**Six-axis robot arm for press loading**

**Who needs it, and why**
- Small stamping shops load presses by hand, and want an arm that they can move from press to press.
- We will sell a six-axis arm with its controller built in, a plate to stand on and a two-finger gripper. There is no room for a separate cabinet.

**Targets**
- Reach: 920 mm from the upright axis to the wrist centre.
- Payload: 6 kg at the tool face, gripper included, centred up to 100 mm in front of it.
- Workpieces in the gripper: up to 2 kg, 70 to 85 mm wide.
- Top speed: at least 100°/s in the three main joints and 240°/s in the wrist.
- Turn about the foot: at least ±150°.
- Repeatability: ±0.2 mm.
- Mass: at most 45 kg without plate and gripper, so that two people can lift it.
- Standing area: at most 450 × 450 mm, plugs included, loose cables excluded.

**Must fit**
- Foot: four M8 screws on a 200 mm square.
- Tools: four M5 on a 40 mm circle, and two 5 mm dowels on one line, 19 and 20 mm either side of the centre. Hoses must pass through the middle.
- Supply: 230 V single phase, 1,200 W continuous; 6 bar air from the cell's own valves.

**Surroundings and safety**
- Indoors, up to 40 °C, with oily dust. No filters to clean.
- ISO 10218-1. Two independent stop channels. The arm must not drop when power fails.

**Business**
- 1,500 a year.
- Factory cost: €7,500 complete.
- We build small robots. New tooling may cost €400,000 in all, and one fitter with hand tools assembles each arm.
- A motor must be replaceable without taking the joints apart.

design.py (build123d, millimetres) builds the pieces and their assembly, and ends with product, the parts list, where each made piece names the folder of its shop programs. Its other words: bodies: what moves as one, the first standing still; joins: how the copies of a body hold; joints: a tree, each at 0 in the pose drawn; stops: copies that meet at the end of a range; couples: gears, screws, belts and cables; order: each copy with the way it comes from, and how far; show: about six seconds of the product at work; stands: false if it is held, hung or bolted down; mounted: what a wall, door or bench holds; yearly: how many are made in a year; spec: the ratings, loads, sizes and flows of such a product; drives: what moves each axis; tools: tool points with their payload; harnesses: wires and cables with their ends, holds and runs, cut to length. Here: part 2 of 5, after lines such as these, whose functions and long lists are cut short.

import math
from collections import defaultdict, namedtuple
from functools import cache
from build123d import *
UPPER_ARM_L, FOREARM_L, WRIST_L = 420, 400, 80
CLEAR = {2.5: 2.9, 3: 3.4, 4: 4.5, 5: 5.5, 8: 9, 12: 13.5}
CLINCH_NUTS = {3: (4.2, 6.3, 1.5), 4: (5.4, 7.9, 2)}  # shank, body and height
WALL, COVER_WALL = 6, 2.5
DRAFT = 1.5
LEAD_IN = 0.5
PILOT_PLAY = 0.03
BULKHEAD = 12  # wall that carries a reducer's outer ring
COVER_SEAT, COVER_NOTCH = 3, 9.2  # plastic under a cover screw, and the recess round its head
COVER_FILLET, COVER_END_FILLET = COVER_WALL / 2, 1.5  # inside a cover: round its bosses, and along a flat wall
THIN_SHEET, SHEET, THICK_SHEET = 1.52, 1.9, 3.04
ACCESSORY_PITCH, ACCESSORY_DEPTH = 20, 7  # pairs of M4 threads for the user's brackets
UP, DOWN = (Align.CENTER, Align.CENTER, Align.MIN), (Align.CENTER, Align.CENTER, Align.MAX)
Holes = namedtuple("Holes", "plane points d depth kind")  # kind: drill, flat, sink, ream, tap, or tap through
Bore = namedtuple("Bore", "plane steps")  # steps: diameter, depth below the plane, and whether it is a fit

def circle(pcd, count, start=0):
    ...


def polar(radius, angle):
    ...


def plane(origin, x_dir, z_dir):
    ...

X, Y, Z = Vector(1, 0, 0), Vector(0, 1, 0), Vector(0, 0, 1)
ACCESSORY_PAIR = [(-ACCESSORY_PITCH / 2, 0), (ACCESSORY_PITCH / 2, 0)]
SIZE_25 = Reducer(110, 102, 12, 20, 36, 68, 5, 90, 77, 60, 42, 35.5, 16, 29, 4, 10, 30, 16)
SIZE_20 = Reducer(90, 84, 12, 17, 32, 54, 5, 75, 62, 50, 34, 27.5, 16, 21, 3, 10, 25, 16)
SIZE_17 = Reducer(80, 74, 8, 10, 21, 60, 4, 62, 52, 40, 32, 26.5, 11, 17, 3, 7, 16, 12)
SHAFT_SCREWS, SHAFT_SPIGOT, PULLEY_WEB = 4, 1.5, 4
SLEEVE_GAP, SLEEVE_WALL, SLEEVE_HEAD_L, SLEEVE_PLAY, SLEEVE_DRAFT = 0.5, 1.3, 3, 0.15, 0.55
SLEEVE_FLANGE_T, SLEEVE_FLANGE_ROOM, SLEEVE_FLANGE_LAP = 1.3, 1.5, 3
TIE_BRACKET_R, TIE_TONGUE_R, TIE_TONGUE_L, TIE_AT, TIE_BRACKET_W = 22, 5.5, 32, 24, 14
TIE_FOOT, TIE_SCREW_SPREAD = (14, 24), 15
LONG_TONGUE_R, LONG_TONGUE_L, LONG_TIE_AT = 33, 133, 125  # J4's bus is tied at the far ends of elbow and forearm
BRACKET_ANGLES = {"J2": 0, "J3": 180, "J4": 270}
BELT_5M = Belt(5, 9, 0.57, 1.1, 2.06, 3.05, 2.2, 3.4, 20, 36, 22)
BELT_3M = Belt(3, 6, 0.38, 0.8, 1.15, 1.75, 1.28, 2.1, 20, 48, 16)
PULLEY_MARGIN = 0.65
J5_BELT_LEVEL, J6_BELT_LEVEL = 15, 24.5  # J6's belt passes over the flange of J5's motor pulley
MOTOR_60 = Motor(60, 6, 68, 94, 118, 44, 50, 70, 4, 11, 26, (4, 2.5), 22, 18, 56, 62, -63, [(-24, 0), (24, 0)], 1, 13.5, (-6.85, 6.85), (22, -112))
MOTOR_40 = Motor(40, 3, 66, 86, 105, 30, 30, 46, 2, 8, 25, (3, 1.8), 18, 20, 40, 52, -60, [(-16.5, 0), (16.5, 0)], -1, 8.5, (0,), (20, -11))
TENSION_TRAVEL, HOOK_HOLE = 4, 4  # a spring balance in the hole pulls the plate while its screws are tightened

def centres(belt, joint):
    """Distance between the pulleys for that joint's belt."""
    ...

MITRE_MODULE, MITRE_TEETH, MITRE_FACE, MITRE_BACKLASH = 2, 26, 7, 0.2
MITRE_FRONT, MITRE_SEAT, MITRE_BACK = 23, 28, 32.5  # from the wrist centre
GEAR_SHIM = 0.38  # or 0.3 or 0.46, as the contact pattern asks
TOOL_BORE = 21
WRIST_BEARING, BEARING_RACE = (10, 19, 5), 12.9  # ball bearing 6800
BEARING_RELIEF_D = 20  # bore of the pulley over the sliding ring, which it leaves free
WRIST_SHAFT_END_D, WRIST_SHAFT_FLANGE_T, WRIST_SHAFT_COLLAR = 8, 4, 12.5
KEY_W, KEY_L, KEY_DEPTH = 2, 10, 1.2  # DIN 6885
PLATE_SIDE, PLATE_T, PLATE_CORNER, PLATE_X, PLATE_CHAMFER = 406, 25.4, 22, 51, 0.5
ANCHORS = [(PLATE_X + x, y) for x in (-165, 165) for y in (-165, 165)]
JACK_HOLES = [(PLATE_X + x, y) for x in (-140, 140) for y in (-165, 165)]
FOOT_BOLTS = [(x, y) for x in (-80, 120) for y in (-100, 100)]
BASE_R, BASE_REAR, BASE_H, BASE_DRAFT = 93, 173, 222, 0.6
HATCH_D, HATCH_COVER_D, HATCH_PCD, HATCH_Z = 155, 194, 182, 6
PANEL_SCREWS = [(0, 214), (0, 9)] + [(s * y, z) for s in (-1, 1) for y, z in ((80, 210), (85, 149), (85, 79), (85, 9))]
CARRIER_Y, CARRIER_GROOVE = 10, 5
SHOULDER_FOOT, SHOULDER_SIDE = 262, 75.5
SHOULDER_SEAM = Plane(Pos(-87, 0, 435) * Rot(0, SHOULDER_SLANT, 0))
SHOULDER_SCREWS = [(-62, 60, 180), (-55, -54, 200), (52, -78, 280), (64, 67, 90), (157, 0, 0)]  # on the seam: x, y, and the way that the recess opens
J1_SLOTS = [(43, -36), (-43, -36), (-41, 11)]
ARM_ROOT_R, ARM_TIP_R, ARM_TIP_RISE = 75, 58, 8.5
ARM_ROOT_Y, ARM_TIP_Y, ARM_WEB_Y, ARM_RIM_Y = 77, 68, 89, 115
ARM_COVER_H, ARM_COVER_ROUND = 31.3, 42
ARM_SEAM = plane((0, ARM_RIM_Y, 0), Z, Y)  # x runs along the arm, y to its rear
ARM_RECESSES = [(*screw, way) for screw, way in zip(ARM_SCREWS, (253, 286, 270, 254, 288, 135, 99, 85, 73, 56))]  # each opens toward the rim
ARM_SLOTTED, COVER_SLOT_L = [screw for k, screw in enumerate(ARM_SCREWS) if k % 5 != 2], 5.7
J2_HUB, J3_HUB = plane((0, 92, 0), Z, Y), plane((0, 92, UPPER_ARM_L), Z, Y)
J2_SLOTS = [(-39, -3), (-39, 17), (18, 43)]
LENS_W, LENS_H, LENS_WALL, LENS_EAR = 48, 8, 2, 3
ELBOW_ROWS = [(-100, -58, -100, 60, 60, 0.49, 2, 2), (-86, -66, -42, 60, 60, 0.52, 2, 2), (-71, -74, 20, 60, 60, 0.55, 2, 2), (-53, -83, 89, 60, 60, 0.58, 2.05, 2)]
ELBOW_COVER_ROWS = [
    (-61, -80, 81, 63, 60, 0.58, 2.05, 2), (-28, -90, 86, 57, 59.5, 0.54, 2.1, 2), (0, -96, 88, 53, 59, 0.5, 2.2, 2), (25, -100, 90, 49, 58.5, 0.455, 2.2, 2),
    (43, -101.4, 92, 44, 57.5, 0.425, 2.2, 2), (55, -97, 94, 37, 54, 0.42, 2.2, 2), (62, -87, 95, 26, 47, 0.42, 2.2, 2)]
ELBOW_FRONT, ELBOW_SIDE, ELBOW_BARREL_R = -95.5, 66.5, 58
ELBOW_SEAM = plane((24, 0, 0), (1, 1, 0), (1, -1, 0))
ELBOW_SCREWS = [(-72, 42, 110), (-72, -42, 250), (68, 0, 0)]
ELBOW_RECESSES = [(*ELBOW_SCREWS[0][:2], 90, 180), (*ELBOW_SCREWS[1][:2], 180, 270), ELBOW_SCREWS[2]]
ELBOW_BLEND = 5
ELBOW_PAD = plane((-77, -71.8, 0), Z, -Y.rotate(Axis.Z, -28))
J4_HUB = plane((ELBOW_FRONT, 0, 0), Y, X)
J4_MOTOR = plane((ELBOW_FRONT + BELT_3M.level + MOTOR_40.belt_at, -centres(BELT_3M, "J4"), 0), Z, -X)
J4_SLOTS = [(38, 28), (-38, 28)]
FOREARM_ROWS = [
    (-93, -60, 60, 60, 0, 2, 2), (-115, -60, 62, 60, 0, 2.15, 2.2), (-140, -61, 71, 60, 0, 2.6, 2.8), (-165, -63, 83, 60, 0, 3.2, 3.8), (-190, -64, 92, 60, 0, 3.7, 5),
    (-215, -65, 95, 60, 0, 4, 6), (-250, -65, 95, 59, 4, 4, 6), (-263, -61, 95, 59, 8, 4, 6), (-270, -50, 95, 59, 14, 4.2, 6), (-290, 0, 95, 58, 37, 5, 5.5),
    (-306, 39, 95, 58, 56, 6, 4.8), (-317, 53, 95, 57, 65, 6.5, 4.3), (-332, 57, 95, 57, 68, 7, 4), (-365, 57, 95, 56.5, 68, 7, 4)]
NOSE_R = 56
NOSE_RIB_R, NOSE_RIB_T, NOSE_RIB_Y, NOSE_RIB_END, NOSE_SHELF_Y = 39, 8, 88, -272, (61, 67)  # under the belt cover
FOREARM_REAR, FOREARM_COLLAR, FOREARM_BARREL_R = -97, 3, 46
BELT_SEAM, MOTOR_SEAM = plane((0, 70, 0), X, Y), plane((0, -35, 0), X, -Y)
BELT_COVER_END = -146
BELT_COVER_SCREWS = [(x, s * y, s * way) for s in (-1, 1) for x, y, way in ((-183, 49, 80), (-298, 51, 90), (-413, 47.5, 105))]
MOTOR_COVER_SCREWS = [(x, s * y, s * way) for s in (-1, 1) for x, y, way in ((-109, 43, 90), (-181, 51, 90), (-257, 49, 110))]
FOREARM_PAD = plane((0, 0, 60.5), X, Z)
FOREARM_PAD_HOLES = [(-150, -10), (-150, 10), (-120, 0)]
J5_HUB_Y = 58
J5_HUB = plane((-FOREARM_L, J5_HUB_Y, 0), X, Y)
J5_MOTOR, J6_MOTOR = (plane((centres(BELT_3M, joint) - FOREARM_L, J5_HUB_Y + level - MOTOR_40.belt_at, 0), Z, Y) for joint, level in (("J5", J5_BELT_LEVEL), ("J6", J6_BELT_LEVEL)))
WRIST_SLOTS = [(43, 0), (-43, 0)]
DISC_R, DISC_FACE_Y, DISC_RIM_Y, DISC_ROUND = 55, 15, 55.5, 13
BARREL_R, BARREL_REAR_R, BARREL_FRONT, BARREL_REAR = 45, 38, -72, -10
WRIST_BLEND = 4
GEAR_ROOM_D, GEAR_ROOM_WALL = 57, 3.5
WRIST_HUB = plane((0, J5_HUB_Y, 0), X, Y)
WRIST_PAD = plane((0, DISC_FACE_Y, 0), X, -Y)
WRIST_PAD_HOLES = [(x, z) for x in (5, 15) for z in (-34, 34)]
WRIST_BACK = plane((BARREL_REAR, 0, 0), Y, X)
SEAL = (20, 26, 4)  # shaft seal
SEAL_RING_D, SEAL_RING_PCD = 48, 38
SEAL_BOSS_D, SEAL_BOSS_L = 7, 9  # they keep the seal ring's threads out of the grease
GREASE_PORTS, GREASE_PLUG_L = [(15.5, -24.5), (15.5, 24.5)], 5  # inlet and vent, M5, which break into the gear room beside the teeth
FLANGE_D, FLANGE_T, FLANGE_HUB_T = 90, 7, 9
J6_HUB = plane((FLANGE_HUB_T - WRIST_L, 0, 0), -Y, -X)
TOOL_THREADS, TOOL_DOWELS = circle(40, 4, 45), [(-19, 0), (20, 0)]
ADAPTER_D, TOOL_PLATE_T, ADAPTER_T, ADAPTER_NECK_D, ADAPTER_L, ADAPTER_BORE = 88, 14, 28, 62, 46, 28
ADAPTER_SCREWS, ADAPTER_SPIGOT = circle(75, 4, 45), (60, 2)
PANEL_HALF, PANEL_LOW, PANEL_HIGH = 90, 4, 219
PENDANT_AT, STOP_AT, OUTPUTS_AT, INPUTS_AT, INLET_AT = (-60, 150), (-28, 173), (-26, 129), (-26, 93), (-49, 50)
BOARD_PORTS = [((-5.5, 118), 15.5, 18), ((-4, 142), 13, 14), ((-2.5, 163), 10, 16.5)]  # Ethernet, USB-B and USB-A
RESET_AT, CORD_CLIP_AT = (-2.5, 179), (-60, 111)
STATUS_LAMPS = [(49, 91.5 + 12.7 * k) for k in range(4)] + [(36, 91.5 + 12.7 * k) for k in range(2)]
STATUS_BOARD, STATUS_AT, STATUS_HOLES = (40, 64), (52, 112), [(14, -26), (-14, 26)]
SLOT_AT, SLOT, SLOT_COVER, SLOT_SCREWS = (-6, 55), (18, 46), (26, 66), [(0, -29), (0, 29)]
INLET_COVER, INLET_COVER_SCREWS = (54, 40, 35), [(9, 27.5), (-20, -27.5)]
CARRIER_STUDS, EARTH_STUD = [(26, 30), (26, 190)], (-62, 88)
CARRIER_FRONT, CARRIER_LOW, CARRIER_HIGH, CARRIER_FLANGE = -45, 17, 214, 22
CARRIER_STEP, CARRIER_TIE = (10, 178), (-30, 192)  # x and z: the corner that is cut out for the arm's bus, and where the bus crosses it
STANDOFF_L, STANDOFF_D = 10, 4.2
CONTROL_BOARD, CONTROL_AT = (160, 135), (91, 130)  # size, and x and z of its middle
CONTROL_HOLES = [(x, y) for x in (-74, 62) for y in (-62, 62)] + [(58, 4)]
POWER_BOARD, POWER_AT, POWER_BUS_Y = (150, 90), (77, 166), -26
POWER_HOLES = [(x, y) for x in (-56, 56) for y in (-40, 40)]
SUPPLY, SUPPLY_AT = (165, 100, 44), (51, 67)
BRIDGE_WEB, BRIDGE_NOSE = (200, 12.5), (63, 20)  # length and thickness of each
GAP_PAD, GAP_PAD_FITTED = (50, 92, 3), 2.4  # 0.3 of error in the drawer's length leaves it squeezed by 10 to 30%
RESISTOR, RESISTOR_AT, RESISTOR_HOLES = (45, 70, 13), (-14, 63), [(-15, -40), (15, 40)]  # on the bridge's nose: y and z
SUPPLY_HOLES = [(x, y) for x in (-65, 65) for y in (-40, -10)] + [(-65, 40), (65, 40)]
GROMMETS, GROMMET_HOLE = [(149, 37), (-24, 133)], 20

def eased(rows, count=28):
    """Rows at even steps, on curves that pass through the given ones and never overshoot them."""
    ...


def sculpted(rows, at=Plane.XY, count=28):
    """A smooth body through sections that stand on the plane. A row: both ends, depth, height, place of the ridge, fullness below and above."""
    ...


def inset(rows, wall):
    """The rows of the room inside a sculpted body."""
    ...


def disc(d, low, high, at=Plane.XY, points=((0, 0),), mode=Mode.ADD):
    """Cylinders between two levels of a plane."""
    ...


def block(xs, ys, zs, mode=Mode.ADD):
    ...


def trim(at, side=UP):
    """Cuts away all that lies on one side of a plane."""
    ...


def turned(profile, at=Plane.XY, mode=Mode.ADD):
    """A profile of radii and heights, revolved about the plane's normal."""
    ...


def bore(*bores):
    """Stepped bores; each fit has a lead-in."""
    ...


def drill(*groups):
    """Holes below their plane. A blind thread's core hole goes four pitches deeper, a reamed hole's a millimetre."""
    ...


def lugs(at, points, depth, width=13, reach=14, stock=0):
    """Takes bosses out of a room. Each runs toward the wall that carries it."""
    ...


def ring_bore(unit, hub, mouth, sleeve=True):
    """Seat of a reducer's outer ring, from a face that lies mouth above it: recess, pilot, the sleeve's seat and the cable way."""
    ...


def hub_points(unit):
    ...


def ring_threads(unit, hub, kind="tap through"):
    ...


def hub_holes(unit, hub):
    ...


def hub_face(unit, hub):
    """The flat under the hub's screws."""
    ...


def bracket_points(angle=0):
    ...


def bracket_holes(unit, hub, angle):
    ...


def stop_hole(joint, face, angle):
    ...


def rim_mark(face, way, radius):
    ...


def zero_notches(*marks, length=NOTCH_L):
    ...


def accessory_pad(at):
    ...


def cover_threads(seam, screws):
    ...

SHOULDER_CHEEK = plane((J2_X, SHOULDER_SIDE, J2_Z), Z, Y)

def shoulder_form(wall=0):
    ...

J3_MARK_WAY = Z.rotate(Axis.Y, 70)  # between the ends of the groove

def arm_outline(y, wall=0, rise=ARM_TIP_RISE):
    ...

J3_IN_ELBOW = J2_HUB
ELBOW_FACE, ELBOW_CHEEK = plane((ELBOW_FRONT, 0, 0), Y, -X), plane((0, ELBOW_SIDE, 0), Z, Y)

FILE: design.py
ELBOW_BORES = [
    ring_bore(SIZE_20, J3_IN_ELBOW, ELBOW_SIDE - J3_HUB.origin.Y + SIZE_20.seat),
    Bore(ELBOW_FACE, [(SIZE_17.hub_pilot, SIZE_17.wall + 2, True)]), hub_face(SIZE_17, J4_HUB)]
J4_POSTS = Holes(Plane(J4_MOTOR.location * Pos(0, 0, THICK_SHEET) * Rot(0, 180, 0)), J4_SLOTS, 4, 9.5, "tap")
J3_STOP_BOSS = (16, 30)
J3_STOP = stop_hole("J3", ELBOW_CHEEK, 180)._replace(depth=J3_STOP_BOSS[1])
ELBOW_HOLES = [
    ring_threads(SIZE_20, J3_IN_ELBOW), bracket_holes(SIZE_20, J3_IN_ELBOW, BRACKET_ANGLES["J3"]), J3_STOP,
    hub_holes(SIZE_17, J4_HUB), J4_POSTS, cover_threads(ELBOW_SEAM, ELBOW_SCREWS), Holes(ELBOW_PAD, ACCESSORY_PAIR, 4, ACCESSORY_DEPTH + 1, "tap through")]
ELBOW_MARKS = [rim_mark(ELBOW_CHEEK, J3_MARK_WAY, ELBOW_BARREL_R - 1), rim_mark(ELBOW_FACE, Y, ELBOW_ROWS[0][3])]


def fanned(rows, wall):
    return sculpted(inset([(*row[:5], *row[4:], *row[6:]) for row in rows], wall), count=20)


def elbow_outside(stock=0):
    with BuildPart() as elbow:
        add(fanned(ELBOW_ROWS, 0))
        disc(2 * ELBOW_BARREL_R, -ELBOW_SIDE + 4, stock, plane(ELBOW_CHEEK.origin, (1, 0, 1), Y))
        trim(ELBOW_SEAM.offset(3))
        on_barrel = lambda edge: all(abs(math.hypot((edge @ t).X, (edge @ t).Z) - ELBOW_BARREL_R) < 0.01 for t in (0.2, 0.5))
        fillet(elbow.edges().filter_by(GeomType.BSPLINE).filter_by(on_barrel), ELBOW_BLEND)
        accessory_pad(ELBOW_PAD)
        for face in (ELBOW_SEAM, ELBOW_FACE.offset(stock)):
            trim(face)
    return elbow.part


def elbow_room(stock=0):
    with BuildPart() as room:
        add(fanned(ELBOW_ROWS, WALL - 1))
        trim(J4_HUB.offset(SIZE_17.wall + 1), DOWN)
        inside = -SIZE_20.seat - BULKHEAD
        disc(2 * ELBOW_BARREL_R - 12, 8 - J3_HUB.origin.Y, inside, J3_IN_ELBOW.rotated((0, 45, 0)))
        disc(2 * ELBOW_BARREL_R - 4, inside, 0, J3_IN_ELBOW, mode=Mode.SUBTRACT)
        disc(J3_STOP_BOSS[0], -J3_STOP_BOSS[1], 0, ELBOW_CHEEK, J3_STOP.points, Mode.SUBTRACT)
        disc(13, -35, stock, J4_POSTS.plane, J4_POSTS.points, Mode.SUBTRACT)
        lugs(ELBOW_SEAM, ELBOW_SCREWS, 14, width=12, stock=6)
    return room.part


def make_elbow():
    with BuildPart() as elbow:
        add(elbow_outside())
        add(elbow_room(), mode=Mode.SUBTRACT)
        bore(*ELBOW_BORES)
        zero_notches(*ELBOW_MARKS)
        drill(*ELBOW_HOLES)
    return elbow.part


# ================================================================ forearm
FOREARM_FACE, NOSE_FACE = plane((FOREARM_REAR, 0, 0), Y, X), plane((-FOREARM_L, J5_HUB_Y - 2, 0), X, -Y)
FOREARM_BORES = [
    ring_bore(SIZE_17, J4_HUB, FOREARM_REAR - ELBOW_FRONT + SIZE_17.seat),
    Bore(NOSE_FACE, [(SIZE_17.hub + 2, 2, False), (SIZE_17.hub_pilot, SIZE_17.wall + 4, True)]), hub_face(SIZE_17, J5_HUB)]
FOREARM_POSTS = [Holes(motor, WRIST_SLOTS, 4, 9.5, "tap") for motor in (J5_MOTOR, J6_MOTOR)]
FOREARM_HOLES = [
    ring_threads(SIZE_17, J4_HUB, "tap"), bracket_holes(SIZE_17, J4_HUB, BRACKET_ANGLES["J4"]), hub_holes(SIZE_17, J5_HUB), *FOREARM_POSTS,
    cover_threads(BELT_SEAM, BELT_COVER_SCREWS), cover_threads(MOTOR_SEAM, MOTOR_COVER_SCREWS), Holes(FOREARM_PAD, FOREARM_PAD_HOLES, 4, ACCESSORY_DEPTH + 0.5, "tap")]
FOREARM_MARKS = [rim_mark(FOREARM_FACE, Y, FOREARM_ROWS[0][2]), rim_mark(J5_HUB.offset(BELT_SEAM.origin.Y - J5_HUB_Y), Z, DISC_R)]
NOSE_NOTCH_L = 12.5


@cache
def forearm_form(wall=0):
    rows = inset([(x, y0, x, y1, h, h, (ridge - y0) / (y1 - y0), n0, n1, n0, n1) for x, y0, y1, h, ridge, n0, n1 in FOREARM_ROWS], wall)
    last = rows[-1]
    for angle in (0, 15, 30, 45, 60, 72, 84):  # the nose ends round the J5 axis
        height, ahead = polar(NOSE_R - wall, angle)
        fall = (20 - wall) * math.sin(math.radians(angle)) ** 9
        rows.append((-FOREARM_L - ahead, last[1], -FOREARM_L - ahead, last[3] - fall, height, height, *last[6:]))
    return sculpted(rows, count=56)


@cache
def nose_rib():
    """A hairpin round the J5 hub and beside the belts, which gives the nose the cover's depth."""
    length, foot = NOSE_RIB_END + FOREARM_L, 20
    with BuildPart() as rib:
        with BuildSketch(J5_HUB.offset(foot - J5_HUB_Y)), Locations((length / 2, 0)):
            SlotCenterToCenter(length, 2 * NOSE_RIB_R)
            SlotCenterToCenter(length, 2 * (NOSE_RIB_R - NOSE_RIB_T), mode=Mode.SUBTRACT)
        extrude(amount=NOSE_RIB_Y - foot)
        with BuildSketch():
            front = -FOREARM_L - NOSE_R
            Polygon((front, foot), (NOSE_RIB_END - 25, foot), (NOSE_RIB_END, J5_HUB_Y - 5), (NOSE_RIB_END, BELT_SEAM.origin.Y + 3), (NOSE_RIB_END - 25, NOSE_RIB_Y), (front, NOSE_RIB_Y), align=None)
        extrude(amount=NOSE_R, both=True, mode=Mode.INTERSECT)
    return rib.part


def forearm_outside(stock=0):
    with BuildPart() as forearm:
        add(forearm_form())
        for face in (BELT_SEAM, FOREARM_FACE):
            trim(face.offset(stock))
        block((-FOREARM_L, FOREARM_REAR - FOREARM_COLLAR), (-80, MOTOR_SEAM.origin.Y), (-70, 70), Mode.SUBTRACT)
        disc(2 * FOREARM_BARREL_R, -SIZE_17.seat - BULKHEAD, -FOREARM_COLLAR, J4_HUB)  # the J4 seat rises under the motor cover
        add(nose_rib().split(BELT_SEAM.offset(-1)))
        with BuildSketch(FOREARM_PAD):
            with Locations((FOREARM_PAD_HOLES[0][0], 0)):
                SlotCenterToCenter(ACCESSORY_PITCH, 11, rotation=90)
            with Locations(FOREARM_PAD_HOLES[2]):
                Circle(5.5)
        extrude(amount=-4, taper=-10)
    return forearm.part


def forearm_room(stock=0):
    with BuildPart() as room:
        add(forearm_form(WALL - 1))
        trim(J4_HUB.offset(-SIZE_17.seat - BULKHEAD))
        disc(SIZE_17.hub + 8, 0, SIZE_17.wall + 1, J5_HUB, mode=Mode.SUBTRACT)
        add(nose_rib(), mode=Mode.SUBTRACT)
        for side in (-1, 1):  # shelves join the rib's ends to the walls
            block((NOSE_RIB_END - 50, NOSE_RIB_END), NOSE_SHELF_Y, (side * (NOSE_RIB_R - 1), side * (NOSE_R + 5)), Mode.SUBTRACT)
        for posts in FOREARM_POSTS:
            lugs(posts.plane, [(x, y, 0 if x > 0 else 180) for x, y in posts.points], 15, width=16)
            disc(13, -5, stock, posts.plane, posts.points, Mode.SUBTRACT)
        with BuildSketch(BELT_SEAM), Locations((BELT_COVER_END - 49, 0)):  # lip where the wall runs out into the seam
            Rectangle(70, 130, align=(Align.MIN, Align.CENTER))
            RectangleRounded(84, 102, 41, mode=Mode.SUBTRACT)
        extrude(amount=4, both=True, mode=Mode.SUBTRACT)
        lugs(BELT_SEAM, BELT_COVER_SCREWS, 14, width=12, stock=3)
        lugs(MOTOR_SEAM, [screw for screw in MOTOR_COVER_SCREWS if screw[0] < -130], 14, width=12, stock=4)
    return room.part


def make_forearm():
    with BuildPart() as forearm:
        add(forearm_outside())
        add(forearm_room(), mode=Mode.SUBTRACT)
        bore(*FOREARM_BORES)
        zero_notches(FOREARM_MARKS[0])
        zero_notches(FOREARM_MARKS[1], length=NOSE_NOTCH_L)
        drill(*FOREARM_HOLES)
    return forearm.part


# ================================================================ wrist
WRIST_BORES = [
    ring_bore(SIZE_17, WRIST_HUB, DISC_RIM_Y - J5_HUB_Y + SIZE_17.seat, sleeve=False),
    ring_bore(SIZE_17, J6_HUB, J6_HUB.origin.X - BARREL_FRONT + SIZE_17.seat, sleeve=False),
    Bore(J6_HUB.offset(J6_HUB.origin.X - BARREL_REAR + SEAL[2] + 0.5), [(SEAL[1], 5, True)])]
SEAL_SCREWS = [polar(SEAL_RING_PCD / 2, angle) for angle in (75, 180, 285)]
WRIST_HOLES = [
    ring_threads(SIZE_17, WRIST_HUB, "tap"), ring_threads(SIZE_17, J6_HUB, "tap"),
    Holes(WRIST_PAD, WRIST_PAD_HOLES, 4, ACCESSORY_DEPTH + 0.5, "tap"), Holes(WRIST_BACK, SEAL_SCREWS, 3, 5.3, "tap")]
GREASE_THREADS = Holes(WRIST_PAD, GREASE_PORTS, 5, GREASE_PLUG_L + 1.5, "tap")
WRIST_MARKS = [rim_mark(WRIST_BORES[0].plane, Z, DISC_R), rim_mark(WRIST_BORES[1].plane, Z, BARREL_R)]


def wrist_outside(stock=0):
    with BuildPart() as wrist:
        with BuildSketch() as side:  # disc about J5
            Polygon((0, DISC_FACE_Y), (DISC_R, DISC_FACE_Y), (DISC_R, DISC_RIM_Y + stock), (0, DISC_RIM_Y + stock), align=None)
            fillet(side.vertices().sort_by_distance((DISC_R, DISC_FACE_Y))[0], DISC_ROUND)
        revolve(axis=Axis.Y)
        with BuildSketch() as side:  # barrel about J6
            with BuildLine():
                Polyline((BARREL_REAR, -BARREL_REAR_R), (BARREL_REAR, 0), (BARREL_FRONT - 2, 0), (BARREL_FRONT - 2, -BARREL_R))
                TangentArc((BARREL_FRONT - 2, -BARREL_R), (BARREL_REAR, -BARREL_REAR_R), tangent=(1, 0))
            make_face()
            fillet(side.vertices().sort_by_distance((BARREL_REAR, -BARREL_REAR_R))[0], DISC_ROUND - 1)
        revolve(axis=Axis.X)
        fillet(wrist.edges(Select.NEW), WRIST_BLEND)
        trim(Plane.YZ.offset(BARREL_FRONT - stock), DOWN)
    return wrist.part


def wrist_room():
    with BuildPart() as room:
        disc(GEAR_ROOM_D, DISC_FACE_Y + GEAR_ROOM_WALL - J5_HUB_Y, 5, WRIST_HUB)
        disc(GEAR_ROOM_D + 0.6, J6_HUB.origin.X - BARREL_REAR + SEAL[2] + 0.5, 5, J6_HUB)
        disc(SEAL_BOSS_D, -SEAL_BOSS_L, 0, WRIST_BACK, SEAL_SCREWS, Mode.SUBTRACT)
    return room.part


def make_wrist():
    with BuildPart() as wrist:
        add(wrist_outside())
        add(wrist_room(), mode=Mode.SUBTRACT)
        bore(*WRIST_BORES)
        zero_notches(*WRIST_MARKS)
        drill(*WRIST_HOLES, GREASE_THREADS)
    return wrist.part


# ================================================================ covers: each lies on its seam, z = 0
def recesses(screws, grow, floor):
    """The drafted wells of the cover screws; those with a way open to that side, those with two to a corner."""
    wells = []
    for x, y, *way in screws:
        with BuildPart() as well:
            with BuildSketch(Plane.XY.offset(floor)):
                if len(way) == 2:
                    with Locations(Pos(x, y) * Rot(0, 0, way[0]) * Pos(20, 20)):
                        RectangleRounded(40 + COVER_NOTCH + 2 * grow, 40 + COVER_NOTCH + 2 * grow, COVER_NOTCH / 2 + grow)
                elif way:
                    with Locations(Pos(x, y) * Rot(0, 0, way[0]) * Pos(10, 0)):
                        SlotCenterToCenter(20, COVER_NOTCH + 2 * grow)
                else:
                    with Locations((x, y)):
                        Circle(COVER_NOTCH / 2 + grow)
            extrude(amount=90, taper=-1)
        wells.append(well.part)
    return wells


def cover_sides(seam, screws, skin, hollow, slotted=()):
    """What a cover's outside and its inside enclose."""
    with BuildPart() as outside:
        add(skin.moved(seam.location.inverse()))
        trim(Plane.XY, DOWN)
        add(recesses(screws, 0, COVER_SEAT), mode=Mode.SUBTRACT)
    with BuildPart() as inside:
        add(hollow.moved(seam.location.inverse()))
        trim(Plane.XY.offset(-1), DOWN)
        for boss in recesses(screws, 2, -2):
            add(boss, mode=Mode.SUBTRACT)
            fillet([edge for edge in inside.edges(Select.NEW) if (edge @ 0.5).Z > -0.9], COVER_FILLET)
        with BuildSketch(Plane.XY.offset(-1)):
            for x, y, *_ in screws:
                with Locations((x, y)):
                    if (x, y) in slotted:
                        SlotOverall(COVER_SLOT_L, CLEAR[4])
                    else:
                        Circle(CLEAR[4] / 2)
        extrude(amount=COVER_SEAT + 1)
    return outside.part, inside.part


def cover(outside, inside):
    with BuildPart() as shell:
        add(outside)
        add(inside, mode=Mode.SUBTRACT)
    return shell.part


SHOULDER_ARCH_D, MOTOR_ARCH_D = SIZE_25.od + 2, 2 * FOREARM_BARREL_R + 2
MOTOR_COVER_END = FOREARM_REAR - FOREARM_COLLAR - 0.3


def walled(hollow, seam, wall, radius=COVER_END_FILLET):
    """The room in a cover that ends at a flat wall, with the corner rounded."""
    with BuildPart() as room:
        add(hollow)
        trim(seam.offset(-2), DOWN)
        trim(wall)
        fillet([edge for edge in room.edges(Select.NEW) if seam.to_local_coords(edge @ 0.5).Z > -1.9], radius)
    return room.part


def shoulder_cover_sides():
    cheek = Plane(SHOULDER_SEAM.location * Pos(0, SHOULDER_SIDE, 0) * Rot(-89, 0, 0))
    with BuildPart() as skin:
        add(shoulder_form())
        trim(cheek)
    with BuildPart() as hollow:
        add(walled(shoulder_form(COVER_WALL), SHOULDER_SEAM, cheek.offset(-COVER_WALL)))
        disc(SHOULDER_ARCH_D, -8, 2, SHOULDER_CHEEK)  # arch over the J2 reducer
    return cover_sides(SHOULDER_SEAM, SHOULDER_SCREWS, skin.part, hollow.part)


def arm_cover_sides():
    def crown(wall):
        angles = [math.radians(a) for a in range(0, 85, 12)]
        rows = [(-3, 0)] + [((ARM_COVER_H - wall) * math.sin(a) / math.sin(angles[-1]), (ARM_COVER_ROUND - wall) * (1 - math.cos(a))) for a in angles[1:]]
        return Solid.make_loft([arm_outline(ARM_RIM_Y + h, wall - 0.9 + inward + h * math.tan(math.radians(DRAFT))) for h, inward in eased(rows, 10)])
    return cover_sides(ARM_SEAM, ARM_RECESSES, crown(0), crown(COVER_WALL), ARM_SLOTTED)


def elbow_cover_sides():
    with BuildPart() as hollow:
        add(fanned(ELBOW_COVER_ROWS, COVER_WALL))
    return cover_sides(ELBOW_SEAM, ELBOW_RECESSES, fanned(ELBOW_COVER_ROWS, 0), hollow.part)

def belt_cover_sides():
    with BuildPart() as skin:
        add(forearm_form())
        trim(plane((BELT_COVER_END, BELT_SEAM.origin.Y, 0), Z, (1, 0.2, 0)))
    hollow = walled(forearm_form(COVER_WALL), BELT_SEAM, plane((BELT_COVER_END - COVER_WALL, BELT_SEAM.origin.Y, 0), Z, (1, 0.2, 0)))
    return cover_sides(BELT_SEAM, BELT_COVER_SCREWS, skin.part, hollow)


def motor_cover_sides():
    end = plane((MOTOR_COVER_END, MOTOR_SEAM.origin.Y, 0), Z, (1, -0.03, 0))
    with BuildPart() as skin:
        add(forearm_form())
        trim(end)
    with BuildPart() as hollow:
        add(walled(forearm_form(COVER_WALL), MOTOR_SEAM, end.offset(-COVER_WALL), radius=COVER_WALL))
        disc(MOTOR_ARCH_D, -12, -3, J4_HUB)  # arch over the J4 seat
    return cover_sides(MOTOR_SEAM, MOTOR_COVER_SCREWS, skin.part, hollow.part)


def make_shoulder_cover():
    return cover(*shoulder_cover_sides())


def make_arm_cover():
    return cover(*arm_cover_sides())


def make_elbow_cover():
    return cover(*elbow_cover_sides())


def make_belt_cover():
    return cover(*belt_cover_sides())


def make_motor_cover():
    return cover(*motor_cover_sides())


def make_lamp_lens():
    """An arc of the arm's tip, about the tip's centre. At each end the rim lies between an ear and a foot."""
    radius, inner = ARM_TIP_R + 2.2, ARM_TIP_R - WALL - 2.1
    with BuildPart() as lens:
        with BuildSketch():
            Circle(radius)
            Circle(inner - LENS_WALL, mode=Mode.SUBTRACT)
            Rectangle(LENS_W - 0.3, radius, align=(Align.CENTER, Align.MIN), mode=Mode.INTERSECT)
            for outside, inside in ((radius, ARM_TIP_R + 0.8), (inner, inner - LENS_WALL)):
                with BuildSketch():
                    Circle(outside)
                    Circle(inside, mode=Mode.SUBTRACT)
                    Rectangle(LENS_W + 2 * LENS_EAR, radius, align=(Align.CENTER, Align.MIN), mode=Mode.INTERSECT)
            with BuildSketch(mode=Mode.SUBTRACT):
                Circle(radius - LENS_WALL)
                Rectangle(LENS_W - 2 * LENS_WALL, 2 * radius, mode=Mode.INTERSECT)
        extrude(amount=LENS_H, taper=0.75)
    return lens.part


# ================================================================ sheet metal: a side profile in xz, folded and cut to width along y
Fold = namedtuple("Fold", "corners t radius")  # corners: of the sheet's middle line


def folded(fold, low, high):
    corners, t, radius = fold
    points = [Vector(*corner) for corner in corners]
    normals = [Z.cross((b - a).normalized()) for a, b in zip(points, points[1:])]
    mitres = [(a + b) / (1 + a.dot(b)) * t / 2 for a, b in zip(normals[:1] + normals, normals + normals[-1:])]
    with BuildSketch(Plane.XZ.offset(-high)) as profile:
        Polygon(*(p - m for p, m in zip(points, mitres)), *(p + m for p, m in zip(points[::-1], mitres[::-1])), align=None)
        for k in range(1, len(points) - 1):
            inward = mitres[k] * math.copysign(1, normals[k - 1].cross(normals[k]).Z)
            fillet(profile.vertices().sort_by_distance(points[k] + inward)[0], radius)
            fillet(profile.vertices().sort_by_distance(points[k] - inward)[0], radius + t)
    extrude(profile.sketch, amount=high - low, dir=-Y)


def pierce(d, points, at=Plane.XY, reach=4):
    disc(d, -reach, reach, at, points, Mode.SUBTRACT)


PLATE_THREADS = [Holes(Plane.XY.offset(PLATE_T), FOOT_BOLTS, 8, PLATE_T, "tap through"), Holes(Plane.XY.offset(PLATE_T), JACK_HOLES, 12, PLATE_T, "tap through"),
                 Holes(Plane.XY.offset(PLATE_T), ANCHORS, CLEAR[12], PLATE_T, "drill")]


def floor_blank():
    with BuildPart() as blank:
        with BuildSketch() as outline, Locations((PLATE_X, 0)):
            Rectangle(PLATE_SIDE, PLATE_SIDE)
            chamfer(outline.vertices(), PLATE_CORNER)
        extrude(amount=PLATE_T)
    return blank.part


def make_floor_plate():
    with BuildPart() as plate:
        add(floor_blank())
        chamfer(plate.edges().filter_by(Plane.XY), PLATE_CHAMFER)
        drill(*PLATE_THREADS)
    return plate.part


def beside(origin, offsets):
    return [(origin[0] + u, origin[1] + v) for u, v in offsets]


PANEL_NUTS = beside(SLOT_AT, SLOT_SCREWS) + beside(INLET_AT, INLET_COVER_SCREWS)
INLET_CUT, STOP_CUT, PENDANT_CUT = (32, 27.5), (11, 40.8), 20.2  # IEC 60320 C14 with fuse, D-sub 25, M20
TERMINAL_PITCH, INPUT_COLUMNS, OUTPUT_COLUMNS = 2.54, 13, 10  # spring terminals in two rows
INPUTS_CUT, OUTPUTS_CUT = ((10.5, round(TERMINAL_PITCH * columns) + 3.5) for columns in (INPUT_COLUMNS, OUTPUT_COLUMNS))
STOP_JACKS = [(0, -23.5), (0, 23.5)]


def make_rear_panel():
    with BuildPart() as panel:
        with BuildSketch() as outline:
            with Locations((0, PANEL_LOW)):
                Rectangle(2 * PANEL_HALF, PANEL_HIGH - PANEL_LOW, align=(Align.CENTER, Align.MIN))
            chamfer(outline.vertices().group_by(Axis.Y)[-1], 8)
            fillet(outline.vertices(), 3)
            for at, size in [(INLET_AT, INLET_CUT), (STOP_AT, STOP_CUT), (INPUTS_AT, INPUTS_CUT), (OUTPUTS_AT, OUTPUTS_CUT), (SLOT_AT, SLOT)] + [(at, size) for at, *size in BOARD_PORTS]:
                with Locations(at):
                    RectangleRounded(*size, 0.5, mode=Mode.SUBTRACT)
        extrude(amount=THIN_SHEET)
        pierce(CLEAR[4], PANEL_SCREWS)
        pierce(PENDANT_CUT, [PENDANT_AT])
        pierce(3.1, beside(STOP_AT, STOP_JACKS))
        pierce(3, STATUS_LAMPS)
        pierce(5, [RESET_AT])
        pierce(STANDOFF_D, PANEL_NUTS + beside(STATUS_AT, STATUS_HOLES))
        pierce(CLINCH_NUTS[4][0], [CORD_CLIP_AT])
        pierce(4, CARRIER_STUDS + [EARTH_STUD])
    return panel.part


def make_bottom_cover():
    with BuildPart() as lid:
        disc(HATCH_COVER_D, 0, THIN_SHEET)
        pierce(CLEAR[4], circle(HATCH_PCD, 6))
    return lid.part


def make_slot_cover():
    with BuildPart() as lid:
        with BuildSketch():
            RectangleRounded(*SLOT_COVER, 2)
        extrude(amount=THIN_SHEET)
        pierce(CLEAR[3], SLOT_SCREWS)
    return lid.part


INLET_FOLD = Fold([(s * x, z) for s, run in ((-1, 1), (1, -1)) for x, z in (
    (32, THIN_SHEET / 2), (INLET_COVER[1] / 2 - 1, THIN_SHEET / 2), (INLET_COVER[1] / 2 - 1, INLET_COVER[2] - 1))[::run]], THIN_SHEET, THIN_SHEET)


def make_inlet_cover():
    with BuildPart() as hood:
        folded(INLET_FOLD, -INLET_COVER[0] / 2, INLET_COVER[0] / 2)
        for y, z in INLET_COVER_SCREWS:  # each foot is only a tab round its screw
            for side in (-1, 1):
                block((math.copysign(15, z), math.copysign(40, z)), (side * 7 - y, side * 60), (-1, 6), Mode.SUBTRACT)
        pierce(CLEAR[3], [(z, -y) for y, z in INLET_COVER_SCREWS])
    return hood.part


CARRIER = plane((0, CARRIER_Y, 0), X, Y)
CARRIER_TIE_HOLES = beside(CARRIER_TIE, bracket_points(270))
CARRIER_FOLD = Fold([(CARRIER_FRONT, THICK_SHEET / 2), (BASE_REAR - THICK_SHEET / 2, THICK_SHEET / 2), (BASE_REAR - THICK_SHEET / 2, CARRIER_FLANGE)], THICK_SHEET, 4)


def on_carrier(points):
    return [(x, -z) for x, z in points]


def make_board_carrier():
    with BuildPart() as carrier:
        folded(CARRIER_FOLD, -CARRIER_HIGH, -CARRIER_LOW)
        block((CARRIER_FRONT - 1, CARRIER_STEP[0]), (-CARRIER_HIGH - 1, -CARRIER_STEP[1]), (-1, 5), Mode.SUBTRACT)
        fillet(carrier.edges().filter_by(Axis.Z).filter_by_position(Axis.X, CARRIER_FRONT - 1, 30), 6)
        pierce(STANDOFF_D, on_carrier(beside(CONTROL_AT, CONTROL_HOLES) + beside(POWER_AT, POWER_HOLES)))
        pierce(CLEAR[4], on_carrier(beside(SUPPLY_AT, SUPPLY_HOLES) + CARRIER_TIE_HOLES))
        pierce(GROMMET_HOLE, on_carrier(GROMMETS))
        pierce(CLEAR[4], [(-z, y - CARRIER_Y) for y, z in CARRIER_STUDS], Plane.YZ.offset(BASE_REAR))
    return carrier.part


BRIDGE_R = HATCH_D / 2 - GAP_PAD_FITTED
BRIDGE_SPAN = (SUPPLY_AT[1] - SUPPLY[1] / 2, SUPPLY_AT[1] + SUPPLY[1] / 2)
BRIDGE_FACE = CARRIER.offset(THICK_SHEET + BRIDGE_WEB[1])
RESISTOR_SEAT = plane((BRIDGE_NOSE[1] - BRIDGE_R, *RESISTOR_AT), Y, X)
BRIDGE_DRILLING = [Holes(BRIDGE_FACE, on_carrier(beside(SUPPLY_AT, SUPPLY_HOLES)), CLEAR[4], BRIDGE_WEB[1], "drill"),
                   Holes(RESISTOR_SEAT, RESISTOR_HOLES, 4, 8, "tap")]


def bridge_section():
    face, back, end = BRIDGE_FACE.origin.Y, RESISTOR_SEAT.origin.X, BRIDGE_WEB[0] - BRIDGE_R
    near, far = ((-math.sqrt(BRIDGE_R ** 2 - y ** 2), y) for y in (face, face - BRIDGE_NOSE[0]))
    with BuildSketch() as section:
        with BuildLine():
            ThreePointArc(near, (-BRIDGE_R, 0), far)
            Polyline(far, (back, far[1]), (back, face - BRIDGE_WEB[1]), (end, face - BRIDGE_WEB[1]), (end, face), near)
        make_face()
        fillet(section.vertices(), 1)
    return section.sketch


def make_heat_bridge():
    """An extruded angle. Its web lies under the supply's base plate, and the rear panel's screws press its round nose on the gap pad,
    so nothing else holds the drawer. The supply's 35 W and the resistor's 20 W in production leave the plate 30 K over the base."""
    with BuildPart() as bridge:
        with BuildSketch(Plane.XY.offset(BRIDGE_SPAN[0])):
            add(bridge_section())
        extrude(amount=SUPPLY[1], dir=Z)
        drill(*BRIDGE_DRILLING)
    return bridge.part


TIE_FOLD = Fold([(TIE_BRACKET_R + TIE_FOOT[0] / 2, SHEET / 2), (TIE_TONGUE_R + SHEET / 2, SHEET / 2), (TIE_TONGUE_R + SHEET / 2, TIE_TONGUE_L)], SHEET, SHEET)
LONG_TIE_FOLD = Fold([(TIE_BRACKET_R - TIE_FOOT[0] / 2, SHEET / 2), (LONG_TONGUE_R + SHEET / 2, SHEET / 2), (LONG_TONGUE_R + SHEET / 2, LONG_TONGUE_L)], SHEET, SHEET)


def tie_bracket(fold, tie_at):
    """The bus is tied to its notched tongue, which runs beside the joint's axis, z."""
    tongue, length = fold.corners[-1]
    neck = TIE_BRACKET_R + math.copysign(TIE_FOOT[0] / 2, tongue - TIE_BRACKET_R)
    with BuildPart() as bracket:
        folded(fold, -TIE_FOOT[1] / 2, TIE_FOOT[1] / 2)
        for side in (-1, 1):
            block((neck, 2 * tongue - neck), (side * TIE_BRACKET_W / 2, side * TIE_FOOT[1]), (0, length), Mode.SUBTRACT)
        pierce(5, [(s * (TIE_BRACKET_W / 2 + 0.5), tie_at) for s in (-1, 1)], Plane.YZ.offset(tongue))
        pierce(CLINCH_NUTS[4][0], bracket_points())
    return bracket.part


def make_cable_bracket():
    return tie_bracket(TIE_FOLD, TIE_AT)


def make_long_cable_bracket():
    return tie_bracket(LONG_TIE_FOLD, LONG_TIE_AT)


def on_leg(fold, leg, share):
    """The sheet's middle plane, that far along a leg."""
    a, b = (Vector(x, 0, z) for x, z in fold.corners[leg:leg + 2])
    return plane(a + (b - a) * share, b - a, (b - a).cross(Y))


def waist(at):
    """Two notches that keep a cable tie in its place."""
    with Locations(at), Locations((0, -13), (0, 13)):
        Box(8, 12, 2 * THICK_SHEET, mode=Mode.SUBTRACT)


ARM_BRACKET_FOLD = Fold([(-17, THICK_SHEET / 2), (24, THICK_SHEET / 2), (62, 15)], THICK_SHEET, THICK_SHEET)
ARM_TIE = on_leg(ARM_BRACKET_FOLD, 1, 0.7)


def make_arm_bracket():
    with BuildPart() as bracket:
        folded(ARM_BRACKET_FOLD, -14, 14)
        waist(ARM_TIE)
        pierce(CLEAR[4], ACCESSORY_PAIR)
    return bracket.part


FOREARM_BRACKET_FOLD = Fold([(-259, 22), (-243, 7.5), (-165, THICK_SHEET / 2), (-137, THICK_SHEET / 2), (-108, 13)], THICK_SHEET, THICK_SHEET)
FOREARM_TIES = [on_leg(FOREARM_BRACKET_FOLD, 1, 0.26), on_leg(FOREARM_BRACKET_FOLD, 3, 0.7)]


def make_forearm_bracket():
    with BuildPart() as bracket:
        folded(FOREARM_BRACKET_FOLD, -16, 16)
        for at in FOREARM_TIES:
            waist(at)
        pierce(CLEAR[4], FOREARM_PAD_HOLES[:2])
    return bracket.part


def make_wrist_bracket():
    with BuildPart() as bracket:
        with BuildSketch() as outline:
            half = [(-1, 40), (21, 40), (21, 20), (12, 20), (12, 6), (32, 6), (36, 23), (53, 23)]
            Polygon(*half[::-1], *((x, -y) for x, y in half), align=None)
            fillet(outline.vertices(), 2)
        extrude(amount=THICK_SHEET)
        pierce(CLEAR[4], WRIST_PAD_HOLES)
    return bracket.part


def make_seal_ring():
    with BuildPart() as ring:
        disc(SEAL_RING_D, 0, THIN_SHEET)
        trim(Plane.YZ.offset(DISC_FACE_Y - WRIST_BLEND - 0.5))
        pierce(SEAL[0] + 2, [(0, 0)])
        block((0, SEAL_RING_D), (-8, 8), (0, THIN_SHEET), Mode.SUBTRACT)
        pierce(CLEAR[3], SEAL_SCREWS)
    return ring.part


def motor_points(motor):
    return circle(motor.pcd, motor.screws, 45)


def motor_plate(motor, outline, slots, hook, holes=()):
    with BuildPart() as plate:
        with BuildSketch() as blank:
            Polygon(*outline, align=None)
            fillet(blank.vertices(), 4)
            with Locations(*slots):
                SlotCenterToCenter(TENSION_TRAVEL, CLEAR[4], rotation=90, mode=Mode.SUBTRACT)
        extrude(amount=THICK_SHEET)
        pierce(motor.pilot + 0.5, [(0, 0)])
        pierce(CLEAR[4], motor_points(motor) + list(holes))
        pierce(HOOK_HOLE, [hook])
    return plate.part


J1_TIE_HOLES = beside((0, -centres(BELT_5M, "J1")), bracket_points(90))
J4_TIE_HOLES = beside((0, centres(BELT_3M, "J4")), bracket_points(180))


def make_shoulder_motor_plate():
    outline = [(-50, -46), (50, -46), (50, -27), (31, -27), (31, 25.5), (25.5, 31), (-31, 31), (-50, 18)]
    return motor_plate(MOTOR_60, outline, J1_SLOTS, (-42, -12), J1_TIE_HOLES)


def make_arm_motor_plate():
    return motor_plate(MOTOR_60, [(-44.5, -8), (-30, -31), (31, -31), (31, 29), (23, 50), (10, 50), (-10, 31), (-31, 31), (-44.5, 25)], J2_SLOTS, (4, 37))


def make_elbow_motor_plate():
    outline = [(-21, -21), (21, -21), (21, 10), (43, 22), (43, 36), (-13, 36), (-13, 56), (-29, 56), (-43, 36), (-43, 22), (-21, 10)]
    return motor_plate(MOTOR_40, outline, J4_SLOTS, (26, 24), J4_TIE_HOLES)


def make_wrist_motor_plate():
    half = [(22, -21.5), (49, -8), (49, 5.5), (40, 7.5), (22, 21.5)]  # clear of the cover's bosses over the whole slot
    return motor_plate(MOTOR_40, half + [(-x, y) for x, y in half[::-1]], WRIST_SLOTS, (28, 6))


# ================================================================ turned and milled pieces
def tip_radius(belt, teeth):
    return belt.pitch * teeth / math.tau - belt.land


def face_width(belt):
    return belt.width + 2 * PULLEY_MARGIN


def grooves(belt, teeth, low, high):
    with BuildSketch(Plane.XY.offset(low)) as gaps:
        with PolarLocations(tip_radius(belt, teeth) - belt.groove_h + belt.groove_d, teeth):
            SlotOverall(2 * belt.groove_d, belt.groove_d)
    extrude(gaps.sketch, amount=high - low, dir=Z, mode=Mode.SUBTRACT)


Pulley = namedtuple("Pulley", "belt level outside inside holes")  # outside, inside: profiles, from the toothed end


def reducer_pulley(unit, belt, bore_d, drop=0):
    """drop: the teeth reach so much further down, where the same pulley also serves a lower belt."""
    tip, top, foot = tip_radius(belt, belt.large), belt.level + face_width(belt) / 2, unit.shaft_end - SHAFT_SPIGOT
    neck, well, web = math.floor(tip - belt.groove_h - 0.5), unit.shaft_pcd / 2 + 3.5, unit.shaft_end + PULLEY_WEB
    low = top - face_width(belt) - drop
    outside = [(tip, top), (tip, low), (neck, low), (neck, foot)]
    inside = [(well, top), (well, web), (bore_d / 2, web), (bore_d / 2, unit.shaft_end), (unit.shaft / 2, unit.shaft_end), (unit.shaft / 2, foot + 0.3), (unit.shaft / 2 + 0.3, foot)]
    return Pulley(belt, belt.level, outside, inside, [Holes(Plane.XY.offset(web), circle(unit.shaft_pcd, SHAFT_SCREWS), CLEAR[3], PULLEY_WEB + SHAFT_SPIGOT, "drill")])


def shaft_pulley():
    tip, top, foot, r = tip_radius(BELT_3M, BELT_3M.large), J6_BELT_LEVEL + face_width(BELT_3M) / 2, SIZE_17.shaft_end, WRIST_SHAFT_END_D / 2
    outside = [(tip, top), (tip, top - face_width(BELT_3M)), (7.5, top - face_width(BELT_3M)), (7.5, foot + 1), (WRIST_SHAFT_COLLAR / 2, foot + 1), (WRIST_SHAFT_COLLAR / 2, foot)]
    return Pulley(BELT_3M, J6_BELT_LEVEL, outside, [(r, top), (r, foot)], [])


PULLEY_25, PULLEY_20 = (reducer_pulley(unit, BELT_5M, unit.bore) for unit in (SIZE_25, SIZE_20))
PULLEY_17, PULLEY_J6 = reducer_pulley(SIZE_17, BELT_3M, BEARING_RELIEF_D, BELT_3M.level - J5_BELT_LEVEL), shaft_pulley()


def make_pulley(pulley):
    (_, top), (_, low) = pulley.outside[:2]
    with BuildPart() as wheel:
        turned(pulley.outside + pulley.inside[::-1])
        grooves(pulley.belt, pulley.belt.large, low, top)
        if pulley.holes:
            drill(*pulley.holes)
        else:  # keyway
            block((0, WRIST_SHAFT_END_D / 2 + KEY_W / 2), (-KEY_W / 2, KEY_W / 2), (0, 2 * pulley.level), Mode.SUBTRACT)
    return wheel.part


def sleeve_profile(unit, belt):
    """Outside and bore of a cable sleeve, from its free end. The reducer's fixed cover shuts its flange in, and both mouths are eased for the wires."""
    outer, floor, top = unit.bore / 2 - SLEEVE_GAP, -unit.seat - unit.pilot_h - SLEEVE_FLANGE_ROOM, belt.level + belt.width / 2 + 2
    head, inner, flange, foot = (unit.bore + 3 - SLEEVE_PLAY) / 2, outer - SLEEVE_WALL, unit.shaft / 2 + SLEEVE_FLANGE_LAP, floor - SLEEVE_HEAD_L
    taper = (top - floor) * math.tan(math.radians(SLEEVE_DRAFT))
    return ([(outer - taper, top), (outer, floor + SLEEVE_FLANGE_T), (flange, floor + SLEEVE_FLANGE_T), (flange, floor), (head, floor), (head, foot + LEAD_IN), (head - LEAD_IN, foot)],
            [(inner - taper + LEAD_IN, top), (inner - taper, top - LEAD_IN), (inner, foot + LEAD_IN), (inner + LEAD_IN, foot)])


SLEEVE_25, SLEEVE_20, SLEEVE_17 = sleeve_profile(SIZE_25, BELT_5M), sleeve_profile(SIZE_20, BELT_5M), sleeve_profile(SIZE_17, BELT_3M)
TOOL_SLEEVE_HEAD, TOOL_SLEEVE_BORE, TOOL_SLEEVE_END = (24, 5), 17, J6_HUB.origin.X - BARREL_REAR - 1
TOOL_SLEEVE = ([(SEAL[0] / 2 - LEAD_IN, TOOL_SLEEVE_END), (SEAL[0] / 2, TOOL_SLEEVE_END + 1), (SEAL[0] / 2, FLANGE_HUB_T - TOOL_SLEEVE_HEAD[1]),
                ((TOOL_SLEEVE_HEAD[0] + 0.04) / 2, FLANGE_HUB_T - TOOL_SLEEVE_HEAD[1]), ((TOOL_SLEEVE_HEAD[0] + 0.04) / 2, FLANGE_HUB_T)],
               [(TOOL_SLEEVE_BORE / 2 + LEAD_IN, TOOL_SLEEVE_END), (TOOL_SLEEVE_BORE / 2, TOOL_SLEEVE_END + LEAD_IN),
                (TOOL_SLEEVE_BORE / 2, FLANGE_HUB_T - 2), (TOOL_SLEEVE_BORE / 2 + 2, FLANGE_HUB_T)])
BEARING_LEVELS = (1 - SIZE_17.seat - SIZE_17.pilot_h, SIZE_17.shaft_end - WRIST_BEARING[2])
BEARING_SPACER = tuple([(r, BEARING_LEVELS[1]), (r, BEARING_LEVELS[0] + WRIST_BEARING[2])] for r in (WRIST_SHAFT_COLLAR / 2, WRIST_BEARING[0] / 2 + 0.1))


def make_tube(profiles):
    outside, inside = profiles
    with BuildPart() as tube:
        turned(outside + inside[::-1])
    return tube.part


SHAFT_FOOT, SHAFT_TOP = MITRE_SEAT + GEAR_SHIM - J5_HUB_Y, J6_BELT_LEVEL + 3
KEY_SEAT = plane((WRIST_SHAFT_END_D / 2 - KEY_DEPTH, 0, SIZE_17.shaft_end + 1 + KEY_L / 2), Z, X)
WRIST_SHAFT = [
    (WRIST_SHAFT_END_D / 2 - LEAD_IN, SHAFT_TOP), (WRIST_SHAFT_END_D / 2 - 0.01, SHAFT_TOP - LEAD_IN), (WRIST_SHAFT_END_D / 2 - 0.01, SIZE_17.shaft_end - 0.5),
    (WRIST_BEARING[0] / 2 - 0.3, SIZE_17.shaft_end - 0.5), (WRIST_BEARING[0] / 2, SIZE_17.shaft_end - 0.8), (WRIST_BEARING[0] / 2, BEARING_LEVELS[0]),
    (WRIST_SHAFT_COLLAR / 2, BEARING_LEVELS[0]), (WRIST_SHAFT_COLLAR / 2, SHAFT_FOOT + WRIST_SHAFT_FLANGE_T),
    ((SIZE_17.shaft - PILOT_PLAY) / 2, SHAFT_FOOT + WRIST_SHAFT_FLANGE_T), ((SIZE_17.shaft - PILOT_PLAY) / 2, SHAFT_FOOT)]
GEAR_SCREWS = circle(SIZE_17.shaft_pcd, SHAFT_SCREWS, 45)
WRIST_SHAFT_HOLES = [Holes(Plane.XY.offset(SHAFT_TOP), [(0, 0)], 3, 8, "tap"), Holes(plane((0, 0, SHAFT_FOOT), X, -Z), GEAR_SCREWS, 3, WRIST_SHAFT_FLANGE_T, "tap through")]


def make_wrist_shaft():
    with BuildPart() as shaft:
        turned([(0, SHAFT_TOP), *WRIST_SHAFT, (0, SHAFT_FOOT)])
        with BuildSketch(KEY_SEAT):
            SlotOverall(KEY_L, KEY_W)
        extrude(amount=KEY_W, mode=Mode.SUBTRACT)
        drill(*WRIST_SHAFT_HOLES)
    return shaft.part


MITRE_HOLES = Holes(Plane.XY.offset(MITRE_SEAT), GEAR_SCREWS, CLEAR[3], MITRE_SEAT - MITRE_FRONT, "drill")
MITRE_R = MITRE_MODULE * MITRE_TEETH / 2
MITRE_CONE = MITRE_R * math.sqrt(2)


def mitre_blank():
    """Outside and inside of a mitre gear about z, from its toe; the apex is the origin."""
    toe, slope, seat = (MITRE_CONE - MITRE_FACE) * math.sqrt(2), (MITRE_CONE - MITRE_MODULE) / (MITRE_CONE + MITRE_MODULE), SIZE_17.shaft / 2
    face = math.ceil(toe * slope / (1 + slope)) + 0.2
    return ([(face / slope, face), (MITRE_R, MITRE_R * slope), (MITRE_R, MITRE_BACK)],
            [(toe - face, face), (toe - MITRE_FRONT, MITRE_FRONT), (TOOL_BORE / 2, MITRE_FRONT), (TOOL_BORE / 2, MITRE_SEAT), (seat, MITRE_SEAT),
             (seat, MITRE_BACK - LEAD_IN), (seat + LEAD_IN, MITRE_BACK)])


def mitre_flank(side, size):
    """A flank of the gap on the x axis, from root to tip: an involute of the back cone, scaled toward the apex."""
    involute = lambda r: math.tan(a := math.acos(min(1, MITRE_CONE * math.cos(math.radians(20)) / r))) - a
    half_gap = lambda r: r * ((math.pi * MITRE_MODULE + MITRE_BACKLASH) / 4 / MITRE_CONE + involute(r) - involute(MITRE_CONE))
    radii = [MITRE_CONE + h * MITRE_MODULE for h in (-1.25, 0, 1.25)]
    return Edge.make_three_point_arc(*(Vector(r / math.sqrt(2), side * half_gap(r), (2 * MITRE_CONE - r) / math.sqrt(2)) * size for r in radii))


def make_mitre_gear():
    flanks = [(mitre_flank(-1, size), mitre_flank(1, size)) for size in (0.75, 1.15)]
    gaps = [Wire([left, Edge.make_line(left @ 1, right @ 1), right, Edge.make_line(right @ 0, left @ 0)]) for left, right in flanks]
    outside, inside = mitre_blank()
    with BuildPart() as gear:
        turned(outside + inside[::-1], Plane.XY.rotated((0, 0, 180 / MITRE_TEETH)))
        with PolarLocations(0, MITRE_TEETH):
            add(Solid.make_loft(gaps, ruled=True), mode=Mode.SUBTRACT)
        drill(MITRE_HOLES)
    return gear.part


def make_gear_shim():
    with BuildPart() as shim:
        disc(SIZE_17.shaft - 0.2, 0, GEAR_SHIM)
        pierce(TOOL_BORE, [(0, 0)])
        pierce(3.2, GEAR_SCREWS)
    return shim.part


TOOL_FACE = Plane.XY.offset(FLANGE_HUB_T)
FLANGE_MARK = rim_mark(TOOL_FACE, Y, FLANGE_D / 2)
FLANGE_SINK = 3.4
FLANGE_OUTSIDE = [(FLANGE_D / 2 - LEAD_IN, FLANGE_HUB_T), (FLANGE_D / 2, FLANGE_HUB_T - LEAD_IN), (FLANGE_D / 2, FLANGE_HUB_T - FLANGE_T), (39, FLANGE_HUB_T - FLANGE_T), (39, -2.5)]
FLANGE_INSIDE = [(15, FLANGE_HUB_T), (15, FLANGE_HUB_T - 1), (TOOL_SLEEVE_HEAD[0] / 2, FLANGE_HUB_T - 1), (TOOL_SLEEVE_HEAD[0] / 2, FLANGE_HUB_T - TOOL_SLEEVE_HEAD[1]),
                 (TOOL_BORE / 2, FLANGE_HUB_T - TOOL_SLEEVE_HEAD[1]), (TOOL_BORE / 2, 0), (SIZE_17.hub / 2, 0), (SIZE_17.hub / 2, -2), (SIZE_17.hub / 2 + LEAD_IN, -2.5)]
FLANGE_HOLES = [Holes(TOOL_FACE, hub_points(SIZE_17), CLEAR[3], FLANGE_HUB_T, "drill"), Holes(TOOL_FACE, hub_points(SIZE_17), 6.2, FLANGE_SINK, "flat"),
                Holes(TOOL_FACE, TOOL_THREADS, 5, FLANGE_HUB_T, "tap through"), Holes(TOOL_FACE, TOOL_DOWELS, 5, 5, "ream")]


def turned_and_drilled(outside, inside, holes):
    with BuildPart() as ring:
        turned(outside + inside[::-1])
        for group in holes:
            drill(group)
    return ring.part


def make_tool_flange():
    with BuildPart() as flange:
        add(turned_and_drilled(FLANGE_OUTSIDE, FLANGE_INSIDE, FLANGE_HOLES))
        zero_notches(FLANGE_MARK, length=FLANGE_T)
    return flange.part


ADAPTER_SINK, SINK_D, GRIPPER_GRIP = 6, 55, 12  # the tool plate's screws stand in one turned recess
LIGHTENING_D, LIGHTENING_FLOOR = 10, 2  # blind holes between the screws take weight off the arm
RIM_LIGHTENING, NECK_LIGHTENING = ([spot for k, spot in enumerate(ring) if k % 5] for ring in (circle(74, 20, 45), circle(44, 10, 90)))
TOOL_PLATE_TOP, UNDERSIDE = TOOL_PLATE_T + ADAPTER_SPIGOT[1], plane((0, 0, 0), X, -Z)
DOWEL_DEPTH, DOWEL_SLOT = 6, (6, 5.02)  # one dowel locates the tool plate; the other, in a slot, only keeps it from turning
TOOL_PLATE_OUTSIDE = [(ADAPTER_SPIGOT[0] / 2 - LEAD_IN, TOOL_PLATE_TOP), (ADAPTER_SPIGOT[0] / 2 - PILOT_PLAY, TOOL_PLATE_TOP - LEAD_IN), (ADAPTER_SPIGOT[0] / 2 - PILOT_PLAY, TOOL_PLATE_T),
                      (ADAPTER_D / 2 - LEAD_IN, TOOL_PLATE_T), (ADAPTER_D / 2, TOOL_PLATE_T - LEAD_IN), (ADAPTER_D / 2, LEAD_IN), (ADAPTER_D / 2 - LEAD_IN, 0)]
TOOL_PLATE_INSIDE = [(SINK_D / 2, TOOL_PLATE_TOP), (SINK_D / 2, TOOL_PLATE_TOP - ADAPTER_SINK), (ADAPTER_BORE / 2, TOOL_PLATE_TOP - ADAPTER_SINK), (ADAPTER_BORE / 2, 0)]
TOOL_PLATE_HOLES = [Holes(Plane.XY.offset(TOOL_PLATE_TOP), TOOL_THREADS, CLEAR[5], TOOL_PLATE_TOP, "drill"),
                    Holes(Plane.XY.offset(TOOL_PLATE_T), ADAPTER_SCREWS, 5, TOOL_PLATE_T, "tap through"), Holes(UNDERSIDE, TOOL_DOWELS[:1], 5, DOWEL_DEPTH, "ream"),
                    Holes(Plane.XY.offset(TOOL_PLATE_T), RIM_LIGHTENING, LIGHTENING_D, TOOL_PLATE_T - LIGHTENING_FLOOR, "flat")]
ADAPTER_OUTSIDE = [(ADAPTER_NECK_D / 2 - 1, ADAPTER_L), (ADAPTER_NECK_D / 2, ADAPTER_L - 1), (ADAPTER_NECK_D / 2, ADAPTER_T), (ADAPTER_D / 2 - 1, ADAPTER_T),
                   (ADAPTER_D / 2, ADAPTER_T - 1), (ADAPTER_D / 2, LEAD_IN), (ADAPTER_D / 2 - LEAD_IN, 0)]
ADAPTER_INSIDE = [(ADAPTER_BORE / 2, ADAPTER_L), (ADAPTER_BORE / 2, ADAPTER_T - 6), (ADAPTER_SPIGOT[0] / 2, ADAPTER_T - 6), (ADAPTER_SPIGOT[0] / 2, LEAD_IN), (ADAPTER_SPIGOT[0] / 2 + LEAD_IN, 0)]
